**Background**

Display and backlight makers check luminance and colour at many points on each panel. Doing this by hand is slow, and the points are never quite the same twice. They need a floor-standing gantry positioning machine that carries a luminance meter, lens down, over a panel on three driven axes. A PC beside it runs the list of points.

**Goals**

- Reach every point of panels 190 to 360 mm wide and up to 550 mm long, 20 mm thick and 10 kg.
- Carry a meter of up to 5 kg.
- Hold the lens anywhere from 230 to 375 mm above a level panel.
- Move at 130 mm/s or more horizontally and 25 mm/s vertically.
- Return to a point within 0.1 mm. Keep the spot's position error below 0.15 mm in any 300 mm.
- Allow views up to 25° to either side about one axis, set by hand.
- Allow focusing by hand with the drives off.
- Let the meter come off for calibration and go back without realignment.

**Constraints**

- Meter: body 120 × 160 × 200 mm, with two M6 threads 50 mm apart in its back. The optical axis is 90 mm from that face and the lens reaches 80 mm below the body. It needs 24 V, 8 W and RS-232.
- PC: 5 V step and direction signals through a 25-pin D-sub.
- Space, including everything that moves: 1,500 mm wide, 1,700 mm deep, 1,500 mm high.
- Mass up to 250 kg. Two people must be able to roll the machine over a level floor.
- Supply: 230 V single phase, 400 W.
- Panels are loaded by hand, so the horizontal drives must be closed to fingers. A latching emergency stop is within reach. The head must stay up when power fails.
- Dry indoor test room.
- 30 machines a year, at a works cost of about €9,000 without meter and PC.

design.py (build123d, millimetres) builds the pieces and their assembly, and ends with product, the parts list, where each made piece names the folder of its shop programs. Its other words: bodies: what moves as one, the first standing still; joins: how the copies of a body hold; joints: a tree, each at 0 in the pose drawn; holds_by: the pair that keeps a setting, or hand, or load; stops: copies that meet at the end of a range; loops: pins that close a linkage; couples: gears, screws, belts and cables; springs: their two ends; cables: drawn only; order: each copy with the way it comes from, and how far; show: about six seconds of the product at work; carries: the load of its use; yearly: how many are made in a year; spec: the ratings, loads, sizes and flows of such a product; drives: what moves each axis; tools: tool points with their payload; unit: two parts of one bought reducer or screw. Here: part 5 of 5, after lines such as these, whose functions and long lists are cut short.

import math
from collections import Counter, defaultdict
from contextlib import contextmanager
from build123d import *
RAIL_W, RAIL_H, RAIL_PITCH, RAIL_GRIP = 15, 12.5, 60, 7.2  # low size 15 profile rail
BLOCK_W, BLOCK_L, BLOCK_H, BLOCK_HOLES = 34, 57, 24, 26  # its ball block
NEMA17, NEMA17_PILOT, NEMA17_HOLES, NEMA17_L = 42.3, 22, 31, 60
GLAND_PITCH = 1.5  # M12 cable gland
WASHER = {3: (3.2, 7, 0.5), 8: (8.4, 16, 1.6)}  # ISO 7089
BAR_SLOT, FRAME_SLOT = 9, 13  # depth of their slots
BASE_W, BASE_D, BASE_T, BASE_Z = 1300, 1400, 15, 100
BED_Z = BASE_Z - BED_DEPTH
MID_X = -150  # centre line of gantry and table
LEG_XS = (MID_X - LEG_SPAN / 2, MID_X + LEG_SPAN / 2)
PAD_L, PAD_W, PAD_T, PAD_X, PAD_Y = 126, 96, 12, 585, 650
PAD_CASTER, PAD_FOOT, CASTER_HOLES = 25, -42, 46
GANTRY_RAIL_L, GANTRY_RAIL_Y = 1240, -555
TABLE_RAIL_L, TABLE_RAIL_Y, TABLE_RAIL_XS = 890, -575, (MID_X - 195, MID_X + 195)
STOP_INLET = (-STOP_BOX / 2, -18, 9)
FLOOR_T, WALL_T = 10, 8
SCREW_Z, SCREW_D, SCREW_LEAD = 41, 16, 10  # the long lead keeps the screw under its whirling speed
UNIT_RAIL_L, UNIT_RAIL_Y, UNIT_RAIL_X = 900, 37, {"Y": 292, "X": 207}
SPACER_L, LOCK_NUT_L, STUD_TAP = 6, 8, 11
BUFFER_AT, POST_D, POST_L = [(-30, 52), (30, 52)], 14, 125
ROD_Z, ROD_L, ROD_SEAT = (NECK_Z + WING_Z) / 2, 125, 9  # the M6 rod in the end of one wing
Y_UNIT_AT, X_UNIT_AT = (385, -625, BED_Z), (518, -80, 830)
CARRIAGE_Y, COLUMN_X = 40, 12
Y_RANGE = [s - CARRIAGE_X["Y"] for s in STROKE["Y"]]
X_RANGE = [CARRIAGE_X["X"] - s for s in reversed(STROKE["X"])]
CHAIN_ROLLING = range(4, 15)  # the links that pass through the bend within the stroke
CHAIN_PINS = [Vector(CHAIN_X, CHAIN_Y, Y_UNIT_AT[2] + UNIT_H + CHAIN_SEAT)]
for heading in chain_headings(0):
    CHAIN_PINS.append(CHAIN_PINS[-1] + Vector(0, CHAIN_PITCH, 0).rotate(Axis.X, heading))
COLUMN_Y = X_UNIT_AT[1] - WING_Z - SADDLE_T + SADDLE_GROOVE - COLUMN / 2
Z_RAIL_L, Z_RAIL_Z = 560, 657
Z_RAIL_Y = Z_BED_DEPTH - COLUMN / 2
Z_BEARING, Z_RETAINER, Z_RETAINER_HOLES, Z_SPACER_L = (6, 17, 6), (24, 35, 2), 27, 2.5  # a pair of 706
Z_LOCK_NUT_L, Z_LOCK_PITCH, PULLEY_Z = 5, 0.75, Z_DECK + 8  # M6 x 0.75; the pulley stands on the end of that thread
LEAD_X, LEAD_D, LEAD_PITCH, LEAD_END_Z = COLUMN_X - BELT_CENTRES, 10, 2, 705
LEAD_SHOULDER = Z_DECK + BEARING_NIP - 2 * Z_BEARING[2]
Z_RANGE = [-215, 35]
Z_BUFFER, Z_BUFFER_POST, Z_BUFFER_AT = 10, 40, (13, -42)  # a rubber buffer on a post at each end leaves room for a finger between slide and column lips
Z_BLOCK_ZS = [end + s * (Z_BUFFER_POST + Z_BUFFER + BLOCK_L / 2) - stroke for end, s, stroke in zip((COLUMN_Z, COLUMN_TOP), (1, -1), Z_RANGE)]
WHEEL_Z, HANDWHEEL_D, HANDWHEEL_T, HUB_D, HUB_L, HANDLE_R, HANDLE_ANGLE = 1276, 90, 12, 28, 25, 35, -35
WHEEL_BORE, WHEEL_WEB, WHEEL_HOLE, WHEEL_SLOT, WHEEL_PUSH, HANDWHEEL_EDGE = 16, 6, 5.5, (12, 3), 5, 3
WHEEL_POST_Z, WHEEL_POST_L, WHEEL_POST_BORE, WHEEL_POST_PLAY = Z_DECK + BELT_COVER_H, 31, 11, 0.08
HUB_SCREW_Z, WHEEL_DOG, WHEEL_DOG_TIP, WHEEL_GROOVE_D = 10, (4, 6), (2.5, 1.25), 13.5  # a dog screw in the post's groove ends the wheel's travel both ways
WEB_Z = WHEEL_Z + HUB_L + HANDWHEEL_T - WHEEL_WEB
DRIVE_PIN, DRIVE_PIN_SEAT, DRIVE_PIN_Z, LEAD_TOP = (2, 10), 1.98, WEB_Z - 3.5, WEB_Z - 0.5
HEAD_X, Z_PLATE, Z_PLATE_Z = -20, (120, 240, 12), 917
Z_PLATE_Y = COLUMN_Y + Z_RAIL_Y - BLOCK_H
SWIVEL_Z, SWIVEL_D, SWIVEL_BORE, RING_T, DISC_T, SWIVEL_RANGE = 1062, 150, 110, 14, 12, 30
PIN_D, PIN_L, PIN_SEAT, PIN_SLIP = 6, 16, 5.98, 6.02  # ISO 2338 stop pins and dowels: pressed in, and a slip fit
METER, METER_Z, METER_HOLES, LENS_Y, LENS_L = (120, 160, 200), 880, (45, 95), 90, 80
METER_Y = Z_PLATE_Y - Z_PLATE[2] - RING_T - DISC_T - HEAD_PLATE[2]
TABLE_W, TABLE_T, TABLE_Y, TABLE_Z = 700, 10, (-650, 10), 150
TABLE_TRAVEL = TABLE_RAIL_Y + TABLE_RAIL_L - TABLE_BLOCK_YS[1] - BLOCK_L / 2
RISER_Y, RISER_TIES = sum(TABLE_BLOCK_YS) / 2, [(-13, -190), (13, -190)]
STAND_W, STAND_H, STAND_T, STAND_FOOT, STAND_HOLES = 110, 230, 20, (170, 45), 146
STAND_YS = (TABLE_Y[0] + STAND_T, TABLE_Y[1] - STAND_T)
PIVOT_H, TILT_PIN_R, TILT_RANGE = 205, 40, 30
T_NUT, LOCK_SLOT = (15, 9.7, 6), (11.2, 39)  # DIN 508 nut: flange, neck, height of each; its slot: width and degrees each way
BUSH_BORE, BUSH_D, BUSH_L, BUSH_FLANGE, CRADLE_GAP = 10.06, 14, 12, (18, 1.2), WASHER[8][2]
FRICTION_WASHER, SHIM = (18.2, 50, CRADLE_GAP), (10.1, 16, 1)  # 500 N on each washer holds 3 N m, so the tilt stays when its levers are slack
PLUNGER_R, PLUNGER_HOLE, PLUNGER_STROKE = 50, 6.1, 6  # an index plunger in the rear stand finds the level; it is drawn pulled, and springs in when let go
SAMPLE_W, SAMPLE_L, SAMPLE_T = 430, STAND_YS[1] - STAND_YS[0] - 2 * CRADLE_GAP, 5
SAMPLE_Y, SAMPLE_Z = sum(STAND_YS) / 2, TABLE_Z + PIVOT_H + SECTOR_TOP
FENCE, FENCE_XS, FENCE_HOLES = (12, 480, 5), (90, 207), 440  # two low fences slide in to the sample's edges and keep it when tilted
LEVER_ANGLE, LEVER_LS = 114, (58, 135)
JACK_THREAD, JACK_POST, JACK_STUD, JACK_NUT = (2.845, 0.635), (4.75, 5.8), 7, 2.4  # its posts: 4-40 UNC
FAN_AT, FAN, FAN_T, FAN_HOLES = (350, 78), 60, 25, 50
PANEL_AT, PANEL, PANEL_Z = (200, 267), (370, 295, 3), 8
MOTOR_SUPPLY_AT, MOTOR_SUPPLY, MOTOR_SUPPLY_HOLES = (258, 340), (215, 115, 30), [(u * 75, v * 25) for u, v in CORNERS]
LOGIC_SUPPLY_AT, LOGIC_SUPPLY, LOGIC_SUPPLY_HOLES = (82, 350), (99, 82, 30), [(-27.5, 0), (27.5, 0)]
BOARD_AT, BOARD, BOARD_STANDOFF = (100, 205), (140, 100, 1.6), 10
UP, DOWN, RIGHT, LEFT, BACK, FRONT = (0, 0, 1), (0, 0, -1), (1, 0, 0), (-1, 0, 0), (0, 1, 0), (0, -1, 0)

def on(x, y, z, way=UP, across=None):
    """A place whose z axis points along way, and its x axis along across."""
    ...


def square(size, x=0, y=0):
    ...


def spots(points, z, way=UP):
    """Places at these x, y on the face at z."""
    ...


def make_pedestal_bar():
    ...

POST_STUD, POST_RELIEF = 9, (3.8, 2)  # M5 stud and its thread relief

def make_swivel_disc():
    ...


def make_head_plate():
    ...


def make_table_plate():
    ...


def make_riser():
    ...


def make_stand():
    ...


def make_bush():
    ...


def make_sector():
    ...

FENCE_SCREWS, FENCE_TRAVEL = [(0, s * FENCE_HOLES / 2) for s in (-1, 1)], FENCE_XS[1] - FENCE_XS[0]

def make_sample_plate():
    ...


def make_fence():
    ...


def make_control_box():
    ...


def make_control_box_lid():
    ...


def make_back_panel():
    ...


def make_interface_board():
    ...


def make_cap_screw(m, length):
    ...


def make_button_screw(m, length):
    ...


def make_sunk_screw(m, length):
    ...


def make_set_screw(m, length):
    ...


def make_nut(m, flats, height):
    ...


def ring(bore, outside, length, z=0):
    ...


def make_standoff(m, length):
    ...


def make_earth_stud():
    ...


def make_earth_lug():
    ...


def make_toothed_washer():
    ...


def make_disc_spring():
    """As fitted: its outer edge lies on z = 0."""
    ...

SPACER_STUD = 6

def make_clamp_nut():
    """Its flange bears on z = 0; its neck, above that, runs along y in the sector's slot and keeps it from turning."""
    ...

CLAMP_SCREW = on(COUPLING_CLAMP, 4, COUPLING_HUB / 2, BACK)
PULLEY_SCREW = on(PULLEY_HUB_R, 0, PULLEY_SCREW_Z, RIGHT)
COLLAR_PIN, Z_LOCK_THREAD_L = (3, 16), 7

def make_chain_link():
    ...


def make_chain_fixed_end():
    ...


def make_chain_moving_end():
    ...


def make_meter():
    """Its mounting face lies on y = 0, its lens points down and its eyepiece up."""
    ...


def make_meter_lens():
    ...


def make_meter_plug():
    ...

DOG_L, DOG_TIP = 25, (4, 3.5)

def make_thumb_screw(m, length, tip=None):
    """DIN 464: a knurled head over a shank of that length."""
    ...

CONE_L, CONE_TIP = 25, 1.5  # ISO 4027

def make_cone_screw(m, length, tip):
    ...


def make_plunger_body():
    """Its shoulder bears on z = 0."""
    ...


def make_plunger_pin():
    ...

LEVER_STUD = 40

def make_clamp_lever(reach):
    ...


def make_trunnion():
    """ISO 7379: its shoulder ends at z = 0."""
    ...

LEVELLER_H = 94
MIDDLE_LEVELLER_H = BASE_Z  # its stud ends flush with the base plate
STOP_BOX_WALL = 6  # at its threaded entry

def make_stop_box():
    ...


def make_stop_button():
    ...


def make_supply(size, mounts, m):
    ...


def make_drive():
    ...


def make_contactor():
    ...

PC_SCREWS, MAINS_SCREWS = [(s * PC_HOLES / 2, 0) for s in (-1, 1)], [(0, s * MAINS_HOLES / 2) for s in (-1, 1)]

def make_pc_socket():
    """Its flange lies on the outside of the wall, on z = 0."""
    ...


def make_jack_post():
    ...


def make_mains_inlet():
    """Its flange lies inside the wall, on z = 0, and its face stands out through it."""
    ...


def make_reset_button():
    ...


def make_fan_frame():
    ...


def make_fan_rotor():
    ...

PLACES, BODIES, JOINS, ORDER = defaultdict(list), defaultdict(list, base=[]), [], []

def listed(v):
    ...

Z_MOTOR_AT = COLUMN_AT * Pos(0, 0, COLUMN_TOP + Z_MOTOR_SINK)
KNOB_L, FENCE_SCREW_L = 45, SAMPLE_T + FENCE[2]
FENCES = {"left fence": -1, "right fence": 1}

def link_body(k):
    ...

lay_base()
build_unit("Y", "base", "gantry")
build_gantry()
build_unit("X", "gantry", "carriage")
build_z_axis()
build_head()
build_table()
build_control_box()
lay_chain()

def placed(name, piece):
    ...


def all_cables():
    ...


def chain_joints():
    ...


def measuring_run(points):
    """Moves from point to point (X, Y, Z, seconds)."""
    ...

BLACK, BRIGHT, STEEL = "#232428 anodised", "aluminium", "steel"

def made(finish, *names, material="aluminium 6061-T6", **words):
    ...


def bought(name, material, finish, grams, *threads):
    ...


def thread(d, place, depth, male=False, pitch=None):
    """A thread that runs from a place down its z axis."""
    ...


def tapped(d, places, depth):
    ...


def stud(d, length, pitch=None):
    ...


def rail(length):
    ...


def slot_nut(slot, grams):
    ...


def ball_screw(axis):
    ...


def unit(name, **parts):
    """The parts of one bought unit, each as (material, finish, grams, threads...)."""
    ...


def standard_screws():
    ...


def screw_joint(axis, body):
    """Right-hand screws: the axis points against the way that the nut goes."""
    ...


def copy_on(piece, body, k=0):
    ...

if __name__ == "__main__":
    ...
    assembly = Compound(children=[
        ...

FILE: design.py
        *placed("Meter", make_meter()),  # Meter
        *placed("Meter lens", make_meter_lens()),  # Meter lens
        *placed("Head plate", make_head_plate()),  # Head plate
        *placed("Swivel disc", make_swivel_disc()),  # Swivel disc
        *placed("Cone screw", make_cone_screw(6, CONE_L, CONE_TIP)),  # Cone screw
        *placed("Swivel lock", make_thumb_screw(6, DOG_L, DOG_TIP)),  # Swivel lock
        *placed("Meter plug", make_meter_plug()),  # Meter plug
        *placed("Riser", make_riser()),  # Riser
        *placed("Table plate", make_table_plate()),  # Table plate
        *placed("Table lock", make_thumb_screw(8, KNOB_L, (6, DOG_TIP[1]))),  # Table lock
        *placed("Pedestal bar", make_pedestal_bar()),  # Pedestal bar
        *placed("Stand", make_stand()),  # Stand
        *placed("Bush", make_bush()),  # Bush
        *placed("Friction washer", ring(*FRICTION_WASHER)),  # Friction washer
        *placed("Washer M8", ring(*WASHER[8])),  # Washer M8
        *placed("Plunger body", make_plunger_body()),  # Plunger body
        *placed("Plunger pin", make_plunger_pin()),  # Plunger pin
        *placed("Sector", make_sector()),  # Sector
        *placed("Trunnion", make_trunnion()),  # Trunnion
        *placed("Disc spring", make_disc_spring()),  # Disc spring
        *placed("Shim", ring(*SHIM)),  # Shim
        *placed("Clamp nut", make_clamp_nut()),  # Clamp nut
        *placed("Front lever", make_clamp_lever(LEVER_LS[0])),  # Front lever
        *placed("Rear lever", make_clamp_lever(LEVER_LS[1])),  # Rear lever
        *placed("Sample plate", make_sample_plate()),  # Sample plate
        *placed("Fence", make_fence()),  # Fence
        *placed("Fence screw", make_thumb_screw(5, FENCE_SCREW_L)),  # Fence screw
        *placed("Control box", make_control_box()),  # Control box
        *placed("Panel standoff", make_standoff(4, PANEL_Z)),  # Panel standoff
        *placed("Earth stud", make_earth_stud()),  # Earth stud
        *placed("Earth lug", make_earth_lug()),  # Earth lug
        *placed("Toothed washer", make_toothed_washer()),  # Toothed washer
        *placed("Nut M4", make_nut(4, 7, 3.2)),  # Nut M4
        *placed("Gland nut", make_nut(12, 17, 5)),  # Gland nut
        *placed("Back panel", make_back_panel()),  # Back panel
        *placed("Board standoff", make_standoff(3, BOARD_STANDOFF)),  # Board standoff
        *placed("Motor supply", make_supply(MOTOR_SUPPLY, MOTOR_SUPPLY_HOLES, 4)),  # Motor supply
        *placed("Logic supply", make_supply(LOGIC_SUPPLY, LOGIC_SUPPLY_HOLES, 3)),  # Logic supply
        *placed("Stepper drive", make_drive()),  # Stepper drive
        *placed("Contactor", make_contactor()),  # Contactor
        *placed("Interface board", make_interface_board()),  # Interface board
        *placed("PC socket", make_pc_socket()),  # PC socket
        *placed("Jack post", make_jack_post()),  # Jack post
        *placed("Jack nut", make_nut(JACK_THREAD[0], JACK_POST[0], JACK_NUT)),  # Jack nut
        *placed("Mains inlet", make_mains_inlet()),  # Mains inlet
        *placed("Reset button", make_reset_button()),  # Reset button
        *placed("Button nut", make_nut(16, 19, 4)),  # Button nut
        *placed("Fan frame", make_fan_frame()),  # Fan frame
        *placed("Fan rotor", make_fan_rotor()),  # Fan rotor
        *placed("Control box lid", make_control_box_lid()),  # Control box lid
        *placed("Stop box", make_stop_box()),  # Stop box
        *placed("Stop button", make_stop_button()),  # Stop button
        *placed("Chain fixed end", make_chain_fixed_end()),  # Chain fixed end
        *placed("Chain moving end", make_chain_moving_end()),  # Chain moving end
        *placed("Chain link", make_chain_link()),  # Chain link
        *placed("Button screw M3x6", make_button_screw(3, 6)),  # Button screw M3x6
        *placed("Button screw M3x8", make_button_screw(3, 8)),  # Button screw M3x8
        *placed("Button screw M4x6", make_button_screw(4, 6)),  # Button screw M4x6
        *placed("Button screw M4x8", make_button_screw(4, 8)),  # Button screw M4x8
        *placed("Button screw M4x10", make_button_screw(4, 10)),  # Button screw M4x10
        *placed("Button screw M6x10", make_button_screw(6, 10)),  # Button screw M6x10
        *placed("Button screw M6x12", make_button_screw(6, 12)),  # Button screw M6x12
        *placed("Button screw M6x16", make_button_screw(6, 16)),  # Button screw M6x16
        *placed("Button screw M6x20", make_button_screw(6, 20)),  # Button screw M6x20
        *placed("Button screw M8x20", make_button_screw(8, 20)),  # Button screw M8x20
        *placed("Cap screw M3x8", make_cap_screw(3, 8)),  # Cap screw M3x8
        *placed("Cap screw M3x10", make_cap_screw(3, 10)),  # Cap screw M3x10
        *placed("Cap screw M3x12", make_cap_screw(3, 12)),  # Cap screw M3x12
        *placed("Cap screw M4x8", make_cap_screw(4, 8)),  # Cap screw M4x8
        *placed("Cap screw M4x12", make_cap_screw(4, 12)),  # Cap screw M4x12
        *placed("Cap screw M4x14", make_cap_screw(4, 14)),  # Cap screw M4x14
        *placed("Cap screw M4x16", make_cap_screw(4, 16)),  # Cap screw M4x16
        *placed("Cap screw M4x20", make_cap_screw(4, 20)),  # Cap screw M4x20
        *placed("Cap screw M4x22", make_cap_screw(4, 22)),  # Cap screw M4x22
        *placed("Cap screw M4x25", make_cap_screw(4, 25)),  # Cap screw M4x25
        *placed("Cap screw M4x30", make_cap_screw(4, 30)),  # Cap screw M4x30
        *placed("Cap screw M4x35", make_cap_screw(4, 35)),  # Cap screw M4x35
        *placed("Cap screw M4x45", make_cap_screw(4, 45)),  # Cap screw M4x45
        *placed("Cap screw M5x14", make_cap_screw(5, 14)),  # Cap screw M5x14
        *placed("Cap screw M5x16", make_cap_screw(5, 16)),  # Cap screw M5x16
        *placed("Cap screw M5x20", make_cap_screw(5, 20)),  # Cap screw M5x20
        *placed("Cap screw M5x30", make_cap_screw(5, 30)),  # Cap screw M5x30
        *placed("Cap screw M5x40", make_cap_screw(5, 40)),  # Cap screw M5x40
        *placed("Cap screw M6x12", make_cap_screw(6, 12)),  # Cap screw M6x12
        *placed("Cap screw M6x20", make_cap_screw(6, 20)),  # Cap screw M6x20
        *placed("Cap screw M6x25", make_cap_screw(6, 25)),  # Cap screw M6x25
        *placed("Cap screw M6x55", make_cap_screw(6, 55)),  # Cap screw M6x55
        *placed("Cap screw M8x30", make_cap_screw(8, 30)),  # Cap screw M8x30
        *placed("Cap screw M8x40", make_cap_screw(8, 40)),  # Cap screw M8x40
        *placed("Cap screw M8x45", make_cap_screw(8, 45)),  # Cap screw M8x45
        *placed("Set screw M3x5", make_set_screw(3, 5)),  # Set screw M3x5
        *placed("Sunk screw M3x8", make_sunk_screw(3, 8)),  # Sunk screw M3x8
        *placed("Sunk screw M3x10", make_sunk_screw(3, 10)),  # Sunk screw M3x10
        *placed("Sunk screw M4x12", make_sunk_screw(4, 12)),  # Sunk screw M4x12
        *placed("Sunk screw M6x20", make_sunk_screw(6, 20)),  # Sunk screw M6x20
        *placed("Sunk screw M6x25", make_sunk_screw(6, 25)),  # Sunk screw M6x25
    ])

product = {
    "name": "Gantry positioning machine",
    "yearly": 30,
    "pieces": {
        **made(BLACK, "Base plate", "Rear bar", "Foot", "Beam end plate", "Beam plate", "Drive link", "End block", "Saddle", "Column", "Column foot",
               "Z drive plate", "Belt cover", "Nut bracket", "Swivel ring", "Swivel disc", "Head plate", "Table plate", "Riser", "Stand", "Sector"),
        **made(BLACK, "Frame cross member", "Frame runner", "Front upright", "Rear upright", "Tie", "Brace", "Brace connector", "Lower beam rail", "Upper beam rail", "Pedestal bar",
               "Y housing", "X housing", "Y cover", "X cover", material="aluminium 6063-T6"),
        **made("#17508f anodised", "End cap"),
        **made(BRIGHT, "Rail stop", "Carriage", "Bearing block", "Motor plate", "Handwheel", "Z plate"),
        **made(BRIGHT, "Caster pad", threads=tapped(12, [Pos(PAD_FOOT, 0, PAD_T)], PAD_T)),
        **made("blackened steel", "Buffer post", material="free-cutting steel 11SMnPb30", threads=[stud(5, POST_STUD), thread(5, Pos(0, 0, POST_L), STUD_TAP)]),
        **made("white plastic", "Glide", material="acetal (POM)"),
        **made("#f2f0e4 paint", "Sample plate"),
        **made("#f2f0e4 paint", "Fence", material="mild steel S235"),
        **made(BRIGHT, "Back panel", material="aluminium 5052-H32"),
        **made("zinc steel", "Bearing retainer", "Z retainer", "Flag", material="mild steel S235"),
        **made("black paint", "Chain bracket", material="mild steel S235"),
        **made("blackened steel", "Bearing spacer", "Z spacer", material="free-cutting steel 11SMnPb30"),
        **made("bronze", "Bush", "Wheel post", material="phosphor bronze"),
        **made("stainless steel", "Wheel spring", material="stainless steel 304"),
        **made("#b9bcb4 paint", "Control box", "Control box lid", material="steel DC01"),
        **made("green", "Interface board", material="FR4"),
        **standard_screws(),
        "Nut M4": {"bought": "ISO4032 M4"},
        "Nut M6": {"bought": "ISO4032 M6"},
        "Nut M12": {"bought": "ISO4032 M12"},
        "Washer M3": {"bought": "ISO7089 M3"},
        "Washer M8": {"bought": "ISO7089 M8"},
        "Thrust rod": {"bought": f"ROD M6x{ROD_L}"},
        "Washer screw": bought("socket cap screw M8 x 25 with captive washer, ISO 10644", "alloy steel 42CrMo4", "blackened steel", 17, stud(8, 25 - WASHER[8][2])),
        "Shim": bought("support washer DIN 988 10 x 16 x 1, hardened", "spring steel", STEEL, 1),
        "Disc spring": bought("disc spring DIN 2093 B 20, 20 x 10.2 x 0.8, 1.35 free, 500 N at 1.1", "spring steel", "blackened steel", 1.5),
        "Friction washer": bought("friction lining washer 50 x 18.2 x 1.6", "phenolic laminate", "#4a3526 plastic", 4),
        **unit("index plunger M12 x 1.5, pin 6, without rest position", Plunger_body=("free-cutting steel 11SMnPb30", "blackened steel", 17, stud(12, STAND_T, GLAND_PITCH)), Plunger_pin=("steel C45", "blackened steel", 14)),
        "Fence screw": bought("knurled thumb screw DIN 464 M5 x 10", "free-cutting steel 11SMnPb30", "blackened steel", 15, stud(5, FENCE_SCREW_L)),
        "Spring pin": bought("spring pin ISO 8752 3 x 16", "spring steel", "blackened steel", 0.6),
        "Clamp nut": bought("T-slot nut DIN 508 M8 x 10", "steel C45", "blackened steel", 13, thread(8, Pos(0, 0, T_NUT[2]), 2 * T_NUT[2])),
        "Drive pin": {"bought": f"ISO2338 {DRIVE_PIN[0]}x{DRIVE_PIN[1]}"},
        "Wheel screw": bought("set screw with short dog point ISO 4028 M4 x 6, with locking patch", "alloy steel 42CrMo4", "blackened steel", 0.4, stud(4, WHEEL_DOG[1] - WHEEL_DOG_TIP[1])),
        "Hex spacer": bought("hexagon spacer M4 x 40, male and female", "free-cutting steel 11SMnPb30", "blackened steel", 13, stud(4, SPACER_STUD), thread(4, Pos(0, 0, Z_BUFFER_POST), STUD_TAP)),
        "Lead clip": bought("self-adhesive cable clip 12 x 12 for a lead of 3", "PA6", "white plastic", 0.3),
        "Motor plug": bought("latching plug, 4 poles, pitch 3.96, 7 A", "PA6-GF30 V0", "white plastic", 2),
        "Stop pin": {"bought": f"ISO2338 {PIN_D}x{PIN_L}"},
        "Dowel": {"bought": f"ISO2338 {PIN_D}x{PIN_L}"},
        "Clinch nut": {"bought": "CLINCH M4"},
        "Panel standoff": {"bought": "STANDOFF M4x8"},
        "Board standoff": {"bought": "STANDOFF M3x10"},
        "Earth stud": {"bought": "STUD M4x12"},
        "Cable gland": {"bought": "GLAND M12", "finish": "light grey plastic"},
        "Gland nut": bought("gland lock nut M12 x 1.5", "PA6", "light grey plastic", 1, thread(12, Pos(0, 0, 5), 5, pitch=GLAND_PITCH)),
        "Earth lug": bought("crimp ring terminal M4", "copper", "tin", 1),
        "Slot nut": slot_nut(BAR_SLOT, 9),
        "Frame nut": slot_nut(FRAME_SLOT, 14),
        "Profile cap": bought("profile end cap 60 x 60", "PA6-GF30", "black plastic", 12),
        "Frame cap": bought("profile end cap 40 x 40", "PA6-GF30", "black plastic", 5),
        "Base grommet": bought("grommet 15 x 9 for a plate of 15", "rubber EPDM", "black rubber", 3),
        "Cable bush": bought("cable bushing 10 x 7.8 x 40", "PA6", "black plastic", 2),
        "E-clip": {"bought": "DIN6799 7"},
        "Toothed washer": bought("toothed lock washer DIN 6798 A 4.3", "spring steel", "zinc steel", 0.2),
        "Cable clip": bought("P-clip 6, hole for M4", "PA6", "white plastic", 1.5),
        "Bundle clip": bought("P-clip 15, hole for M6", "PA6", "black plastic", 3),
        "Twin clip": bought("cable clamp for two cables of 6, hole for M6", "PA6", "black plastic", 2),
        "Beam clip": bought("cable clamp for two cables of 4, hole for M6", "PA6", "black plastic", 1.5),
        "Meter clip": bought("cable clamp for two cables of 4, hole for M4", "PA6", "black plastic", 1.5),
        **unit("swivel caster 50, 100 kg", Caster_fork=("steel DC01", "zinc steel", 220), Caster_wheel=("PA6", "black plastic", 50)),
        "Levelling foot": bought("levelling foot M12, 94 high", "mild steel S235", "zinc steel", 160, thread(12, Pos(0, 0, LEVELLER_H), LEVELLER_H - 22, True)),
        "Middle foot": bought("levelling foot M12, 100 high", "mild steel S235", "blackened steel", 165, thread(12, Pos(0, 0, MIDDLE_LEVELLER_H), MIDDLE_LEVELLER_H - 22, True)),
        "Gantry rail": rail(GANTRY_RAIL_L),
        "Table rail": rail(TABLE_RAIL_L),
        "Unit rail": rail(UNIT_RAIL_L) | {"bought": f"profile rail EGR15U x {UNIT_RAIL_L}", "finish": STEEL},
        "Z rail": rail(Z_RAIL_L) | {"bought": f"profile rail EGR15U x {Z_RAIL_L}", "finish": STEEL},
        "Block": bought("linear guide ball block EGH15CA", "bearing steel 100Cr6", STEEL, 150, *tapped(4, spots(square(BLOCK_HOLES), BLOCK_H), 6)),
        **ball_screw("Y"),
        **ball_screw("X"),
        **unit("angular contact ball bearing 7001 12 x 28 x 8, matched back to back", Fixed_bearing_inner_ring=("bearing steel 100Cr6", STEEL, 7), Fixed_bearing_outer_ring=("bearing steel 100Cr6", STEEL, 16)),
        "Idle bearing inner ring": {"bought": "BEARING 6000"},
        "Idle bearing outer ring": {"bought": "BEARING 6000"},
        **unit("angular contact ball bearing 706 6 x 17 x 6, matched back to back", Z_bearing_inner_ring=("bearing steel 100Cr6", STEEL, 2), Z_bearing_outer_ring=("bearing steel 100Cr6", STEEL, 4.5)),
        "Z lock nut": bought("bearing lock nut RN6, M6 x 0.75, with its locking screw", "steel C45", "blackened steel", 3.5, thread(6, Pos(0, 0, Z_LOCK_NUT_L), Z_LOCK_NUT_L, pitch=Z_LOCK_PITCH)),
        "Lock nut": bought("bearing lock nut RN12, M12 x 1, with its locking screw", "steel C45", "blackened steel", 11, thread(12, Pos(0, 0, LOCK_NUT_L), LOCK_NUT_L, pitch=1)),
        "Motor hub": bought("jaw coupling 30 x 35, clamp hub with bore 8", "aluminium 6061-T6", BRIGHT, 22, thread(3, CLAMP_SCREW * Pos(0, 0, -4.5), 10)),
        "Screw hub": bought("jaw coupling 30 x 35, clamp hub with bore 10", "aluminium 6061-T6", BRIGHT, 21, thread(3, CLAMP_SCREW * Pos(0, 0, -4.5), 10)),
        "Spider": bought("jaw coupling spider 30, 98 Shore A", "TPU", "red plastic", 5),
        **unit("stepper motor NEMA 23 x 76, 2.8 A, 1.26 N m", Motor_stator=("electrical steel M400-50A", "black paint", 750), Motor_rotor=("steel C45", STEEL, 280)),
        **unit("stepper motor NEMA 17 x 60, 2.1 A, 0.65 N m", Z_motor_stator=("electrical steel M400-50A", "black paint", 370, *tapped(3, spots(square(NEMA17_HOLES), 0), 5)), Z_motor_rotor=("steel C45", STEEL, 110)),
        "Motor pulley": bought("timing pulley GT2, 20 teeth, bore 5", "aluminium 6061-T6", BRIGHT, 6, thread(3, PULLEY_SCREW, 5.5)),
        "Screw pulley": bought("timing pulley GT2, 20 teeth, bore 5", "aluminium 6061-T6", BRIGHT, 6, thread(3, PULLEY_SCREW, 5.5)),
        "Belt": bought("timing belt GT2 150 x 6", "rubber CR", "black rubber", 1),
        **unit("lead screw Tr10 x 2 x 602, ends machined, with its flanged bronze nut",
               Lead_screw=("steel C45", "blackened steel", 270, thread(6, Pos(0, 0, PULLEY_Z - LEAD_SHOULDER), Z_LOCK_THREAD_L, True, Z_LOCK_PITCH)), Lead_nut=("phosphor bronze", "bronze", 60)),
        "Collar": bought("shaft collar 10 x 18 x 10, drilled for a pin", "stainless steel 303", "stainless steel", 14),
        "Buffer": bought("rubber buffer 16 x 25 with stud M5", "rubber NR", "black rubber", 10, stud(5, 9)),
        "Z buffer": bought("rubber buffer 10 x 10 with stud M4", "rubber NR", "black rubber", 3, stud(4, 9)),
        "Handle": bought("revolving handle 16 x 50 with stud M6", "PA6", "black plastic", 25, stud(6, 10)),
        "Limit switch": bought("inductive switch 27 x 10 x 6 with locating peg, reach 3, PNP, normally closed, 24 V 15 mA", "PBT-GF30", "dark grey plastic", 15),
        "Terminal block": bought("terminal block, 4 ways", "PA6", "green plastic", 8),
        **unit("energy chain 56 x 24, pitch 50, its ends with cable ties for strain relief", Chain_link=("PA6-GF30", "#26292a plastic", 26), Chain_fixed_end=("PA6-GF30", "#26292a plastic", 18), Chain_moving_end=("PA6-GF30", "#26292a plastic", 18)),
        **unit("luminance colorimeter with RS-232, 24 V 8 W", Meter=("aluminium 5052-H32", "#3a3d48 paint", 2950, *tapped(6, [on(0, 0, z, BACK) for z in METER_HOLES], 12)), Meter_lens=("glass", "clear", 50)),
        "Meter plug": bought("D-sub plug, 25 pins, with hood", "ABS", "light grey plastic", 35),
        "Cone screw": bought("set screw with cone point ISO 4027 M6 x 25, with locking patch", "alloy steel 42CrMo4", "blackened steel", 4, stud(6, CONE_L - (6 - CONE_TIP) / 2)),
        "Swivel lock": bought("knurled thumb screw DIN 464 M6 x 25 with dog point", "free-cutting steel 11SMnPb30", "blackened steel", 35, stud(6, DOG_L - DOG_TIP[1])),
        "Table lock": bought("knurled thumb screw DIN 464 M8 x 45 with dog point, brass", "brass C360", "brass", 77, stud(8, KNOB_L - DOG_TIP[1])),
        "Front lever": bought("clamp lever 58 with stud M8 x 40", "zinc", "chrome", 85, stud(8, LEVER_STUD)),
        "Rear lever": bought("clamp lever 135 with stud M8 x 40", "steel C45", "blackened steel", 130, stud(8, LEVER_STUD)),
        "Trunnion": bought("shoulder screw ISO 7379 10 x 20, M8, with locking patch", "alloy steel 42CrMo4", "blackened steel", 26, stud(8, 13)),
        **unit("emergency stop station, mushroom 40, latching, 2 NC 24 V 3 A",
               Stop_box=("PC", "#e2b52c plastic", 110, thread(12, on(*STOP_INLET, LEFT), STOP_BOX_WALL, pitch=GLAND_PITCH)), Stop_button=("PA6", "#c0281e plastic", 70)),
        "Motor supply": bought("enclosed power supply, 110 to 230 V in, 48 V 7.3 A 350 W out", "aluminium 5052-H32", BRIGHT, 760, *tapped(4, spots(MOTOR_SUPPLY_HOLES, 0, DOWN), 4)),
        "Logic supply": bought("enclosed power supply, 110 to 230 V in, 24 V 2.2 A 50 W out", "aluminium 5052-H32", BRIGHT, 230, *tapped(3, spots(LOGIC_SUPPLY_HOLES, 0, DOWN), 4)),
        "Stepper drive": bought("microstepping drive, 48 V, 4.2 A peak", "aluminium 6063-T6", "black paint", 280),
        "Contactor": bought("contactor 9 A, 3 poles and 1 NO, 48 V DC 20 A on two poles, coil 24 V 3 W", "PA6-GF30 V0", "light grey plastic", 225),
        "PC socket": bought("D-sub socket, 25 pins", "steel DC01", "zinc steel", 15),
        "Jack post": bought("D-sub jack post 4-40 UNC", "brass C360", "nickel", 1, stud(JACK_THREAD[0], JACK_STUD, JACK_THREAD[1])),
        "Jack nut": bought("small hexagon nut 4-40 UNC", "brass C360", "nickel", 0.3, thread(JACK_THREAD[0], Pos(0, 0, JACK_NUT), JACK_NUT, pitch=JACK_THREAD[1])),
        "Mains inlet": bought("mains inlet IEC C14 with switch, fuse T6.3A and filter, 250 V", "PA6-GF30 V0", "black plastic", 95, *tapped(3, spots(MAINS_SCREWS, 0), 5)),
        "Reset button": bought("push button 16, 1 NO, 24 V 1 A", "PA6", "blue plastic", 12, stud(16, 12, 1)),
        "Button nut": bought("panel nut M16 x 1", "PA6", "black plastic", 1, thread(16, Pos(0, 0, 4), 4, pitch=1)),
        **unit("fan 60 x 25, 24 V 2 W", Fan_frame=("PBT-GF30", "black plastic", 35, *tapped(4, spots(square(FAN_HOLES), 0), 10)), Fan_rotor=("PBT-GF30", "black plastic", 25)),
    },
    "bodies": BODIES,
    "joins": JOINS,
    "joints": [
        {"name": "Y", "type": "slide", "on": "base", "moves": "gantry", "at": [LEG_XS[1], 0, BED_Z + RAIL_H], "axis": BACK, "range": Y_RANGE},
        {"name": "X", "type": "slide", "on": "gantry", "moves": "carriage", "at": [COLUMN_X, X_UNIT_AT[1] - FLOOR_T - RAIL_H, X_UNIT_AT[2]], "axis": RIGHT, "range": X_RANGE},
        {"name": "Z", "type": "slide", "on": "carriage", "moves": "slide", "at": [COLUMN_X, COLUMN_Y + Z_RAIL_Y - RAIL_H, sum(Z_BLOCK_ZS) / 2], "axis": UP, "range": Z_RANGE},
        screw_joint("Y", "base"),
        screw_joint("X", "gantry"),
        {"name": "Z screw", "type": "hinge", "on": "carriage", "moves": "Z screw", "at": [LEAD_X, COLUMN_Y, LEAD_SHOULDER + Z_BEARING[2]], "axis": DOWN},
        {"name": "Z motor", "type": "hinge", "on": "carriage", "moves": "Z motor", "at": listed(Z_MOTOR_AT.position), "axis": DOWN},
        {"name": "handwheel", "type": "turn-slide", "on": "carriage", "moves": "handwheel", "at": [LEAD_X, COLUMN_Y, WHEEL_Z + HUB_SCREW_Z], "axis": DOWN, "range": [0, WHEEL_PUSH]},
        {"name": "swivel", "type": "hinge", "on": "slide", "moves": "head", "at": [HEAD_X, Z_PLATE_Y - Z_PLATE[2] - RING_T / 2, SWIVEL_Z], "axis": BACK, "range": [-SWIVEL_RANGE, SWIVEL_RANGE], "holds_by": ["Swivel lock-1", "Swivel disc-1"]},
        {"name": "table", "type": "slide", "on": "base", "moves": "table", "at": [TABLE_RAIL_XS[1], RISER_Y, BED_Z + RAIL_H], "axis": BACK, "range": [0, TABLE_TRAVEL], "holds_by": ["Table lock-1", "Table rail-2"]},
        {"name": "tilt", "type": "hinge", "on": "table", "moves": "cradle", "at": [MID_X, STAND_YS[0] - BUSH_L / 2, TABLE_Z + PIVOT_H], "axis": BACK, "range": [-TILT_RANGE, TILT_RANGE], "holds_by": ["Clamp nut-1", "Sector-1"]},
        {"name": "plunger", "type": "slide", "on": "table", "moves": "plunger", "at": listed(PLACES["Plunger body"][0].position), "axis": FRONT, "range": [0, PLUNGER_STROKE], "holds_by": ["Plunger body-1", "Plunger pin-1"]},
        *[{"name": side, "type": "slide", "on": "cradle", "moves": side, "at": [MID_X + s * FENCE_XS[1], SAMPLE_Y, SAMPLE_Z + SAMPLE_T], "axis": [-s, 0, 0], "range": [0, FENCE_TRAVEL],
           "holds_by": [copy_on("Fence screw", side), "Sample plate-1"]} for side, s in FENCES.items()],
        *chain_joints(),
    ],
    "loops": [{"between": [link_body(CHAIN_ROLLING[-1]), "gantry"], "at": listed(CHAIN_PINS[CHAIN_ROLLING[-1] + 1]), "axis": RIGHT}],
    "stops": [
        {"joint": "Y", "at": Y_RANGE[0], "between": ["Carriage-1", copy_on("Buffer", "base", 4)]},
        {"joint": "Y", "at": Y_RANGE[1], "between": ["Carriage-1", copy_on("Buffer", "base", 6)]},
        {"joint": "X", "at": X_RANGE[1], "between": ["Carriage-2", copy_on("Buffer", "gantry", 0)]},
        {"joint": "X", "at": X_RANGE[0], "between": ["Carriage-2", copy_on("Buffer", "gantry", 2)]},
        {"joint": "Z", "at": Z_RANGE[0], "between": [copy_on("Block", "slide", 0), "Z buffer-1"]},
        {"joint": "Z", "at": Z_RANGE[1], "between": [copy_on("Block", "slide", 1), "Z buffer-2"]},
        *[{"joint": "handwheel.slide", "at": at, "between": ["Wheel screw-1", "Wheel post-1"]} for at in (0, WHEEL_PUSH)],
        {"joint": "table", "at": 0, "between": [copy_on("Block", "table", 0), copy_on("Buffer", "base", 0)]},
        {"joint": "table", "at": TABLE_TRAVEL, "between": [copy_on("Block", "table", 1), copy_on("Buffer", "base", 1)]},
        *[{"joint": "swivel", "at": s * SWIVEL_RANGE, "between": ["Swivel disc-1", "Stop pin-1"]} for s in (-1, 1)],
        *[{"joint": "tilt", "at": s * TILT_RANGE, "between": ["Sector-1", "Stop pin-2"]} for s in (-1, 1)],
        *[{"joint": "plunger", "at": at, "between": ["Plunger pin-1", "Plunger body-1"]} for at in (0, PLUNGER_STROKE)],
        *[{"joint": side, "at": at, "between": [copy_on("Fence screw", side), "Sample plate-1"]} for side in FENCES for at in (0, FENCE_TRAVEL)],
    ],
    "springs": [{"copy": "Wheel spring-1", "from": ["carriage", [LEAD_X, COLUMN_Y, WHEEL_POST_Z + WHEEL_POST_L]], "to": ["handwheel", [LEAD_X, COLUMN_Y, WEB_Z]]}],
    "couples": [
        *[{"follows": f"{axis} screw", "drive": axis, "ratio": 360 / SCREW_LEAD, "between": [f"{axis} ball screw-1", f"{axis} ball nut-1"], "unit": True} for axis in "YX"],
        {"follows": "Z screw", "drive": "Z", "ratio": 360 / LEAD_PITCH, "between": ["Lead screw-1", "Lead nut-1"], "unit": True},
        {"follows": "Z motor", "drive": "Z screw", "between": ["Motor pulley-1", "Screw pulley-1"], "belt": "Belt-1"},
    ],

    # Y, X: 0.8 N m at 900 rpm and 1.26 N m holding, on a lead of 10 at 90%. Z: 0.26 N m at 900 rpm and 0.55 N m pulling out, on a lead of 2 at 31%; that screw holds the head only while its thread friction stays above 0.07, and has no friction ring yet.
    "drives": [
        {"joint": "Y", "by": ["Motor stator-1", "Motor rotor-1"], "rated": 450, "peak": 700, "speed": 150},
        {"joint": "X", "by": ["Motor stator-2", "Motor rotor-2"], "rated": 450, "peak": 700, "speed": 150},
        {"joint": "Z", "by": ["Z motor stator-1", "Z motor rotor-1"], "rated": 250, "peak": 500, "speed": 30},
    ],
    "tools": [{"on": "Meter-1", "at": [HEAD_X, METER_Y - LENS_Y, METER_Z - LENS_L], "payload_kg": 5}],
    "carries": [{"on": ["Sample plate-1"], "newtons": 100}],
    # Mains, 110 to 230 V, 6.3 A: inlet with switch, fuse and filter -> motor supply -> logic supply.
    #   Earth: inlet -> its own stud in the box; from a second stud to the lid and to both supplies; toothed washers under the box's screws bond the base plate.
    #   Outside the box nothing carries more than 48 V. The motor cables' screens earth the motors.
    # 48 V, 7.3 A, from the motor supply: plus through two poles of the contactor in series, minus direct; three drives of 4.2 A peak, each by its own pair.
    #   Y motor, 2.8 A: first drive, cable under the base. X motor, 2.8 A: second drive, cable in the chain. Z motor, 2.1 A: third drive, cable in the chain and the loop behind the beam.
    # 24 V, 2.2 A, from the logic supply: interface board, and from it the fan (0.08 A), the meter (0.33 A), the contactor's coil (0.13 A) and six limit switches (0.02 A each).
    #   Home and far switch of each axis: their leads meet at a terminal block; one four-core cable takes them to two optocouplers on the board.
    #   Stop button, two closed contacts in the four-core cable along the base; a short across that cable blows the board's fuse, which also stops all.
    #   The first feeds the contactor's coil through the reset button or the contactor's own contact: it cuts the 48 V at the drives in 20 ms.
    #   The second holds a relay on the board: it cuts the step lines' 5 V in 10 ms. The contactor's third pole tells the PC by a seventh optocoupler. There are no brakes and no encoders.
    # 5 V from the PC's motion card, by the D-sub: step, direction and enable to each drive, and the optocouplers' outputs. The meter's serial line shares that socket.
    "cables": all_cables(),
    "order": ORDER,
    "show": measuring_run([(0, 0, -150, 0.8), (-330, -200, -150, 1), (50, -200, -150, 0.9), (-330, 350, -150, 1.6), (50, 350, -150, 0.9), (0, 0, 0, 1.2)]),
    "spec": {
        "size": [BASE_W, BASE_D, 1363],
        "grams": 200000,
        "volts": 230,
        "watts": 400,
    },
}
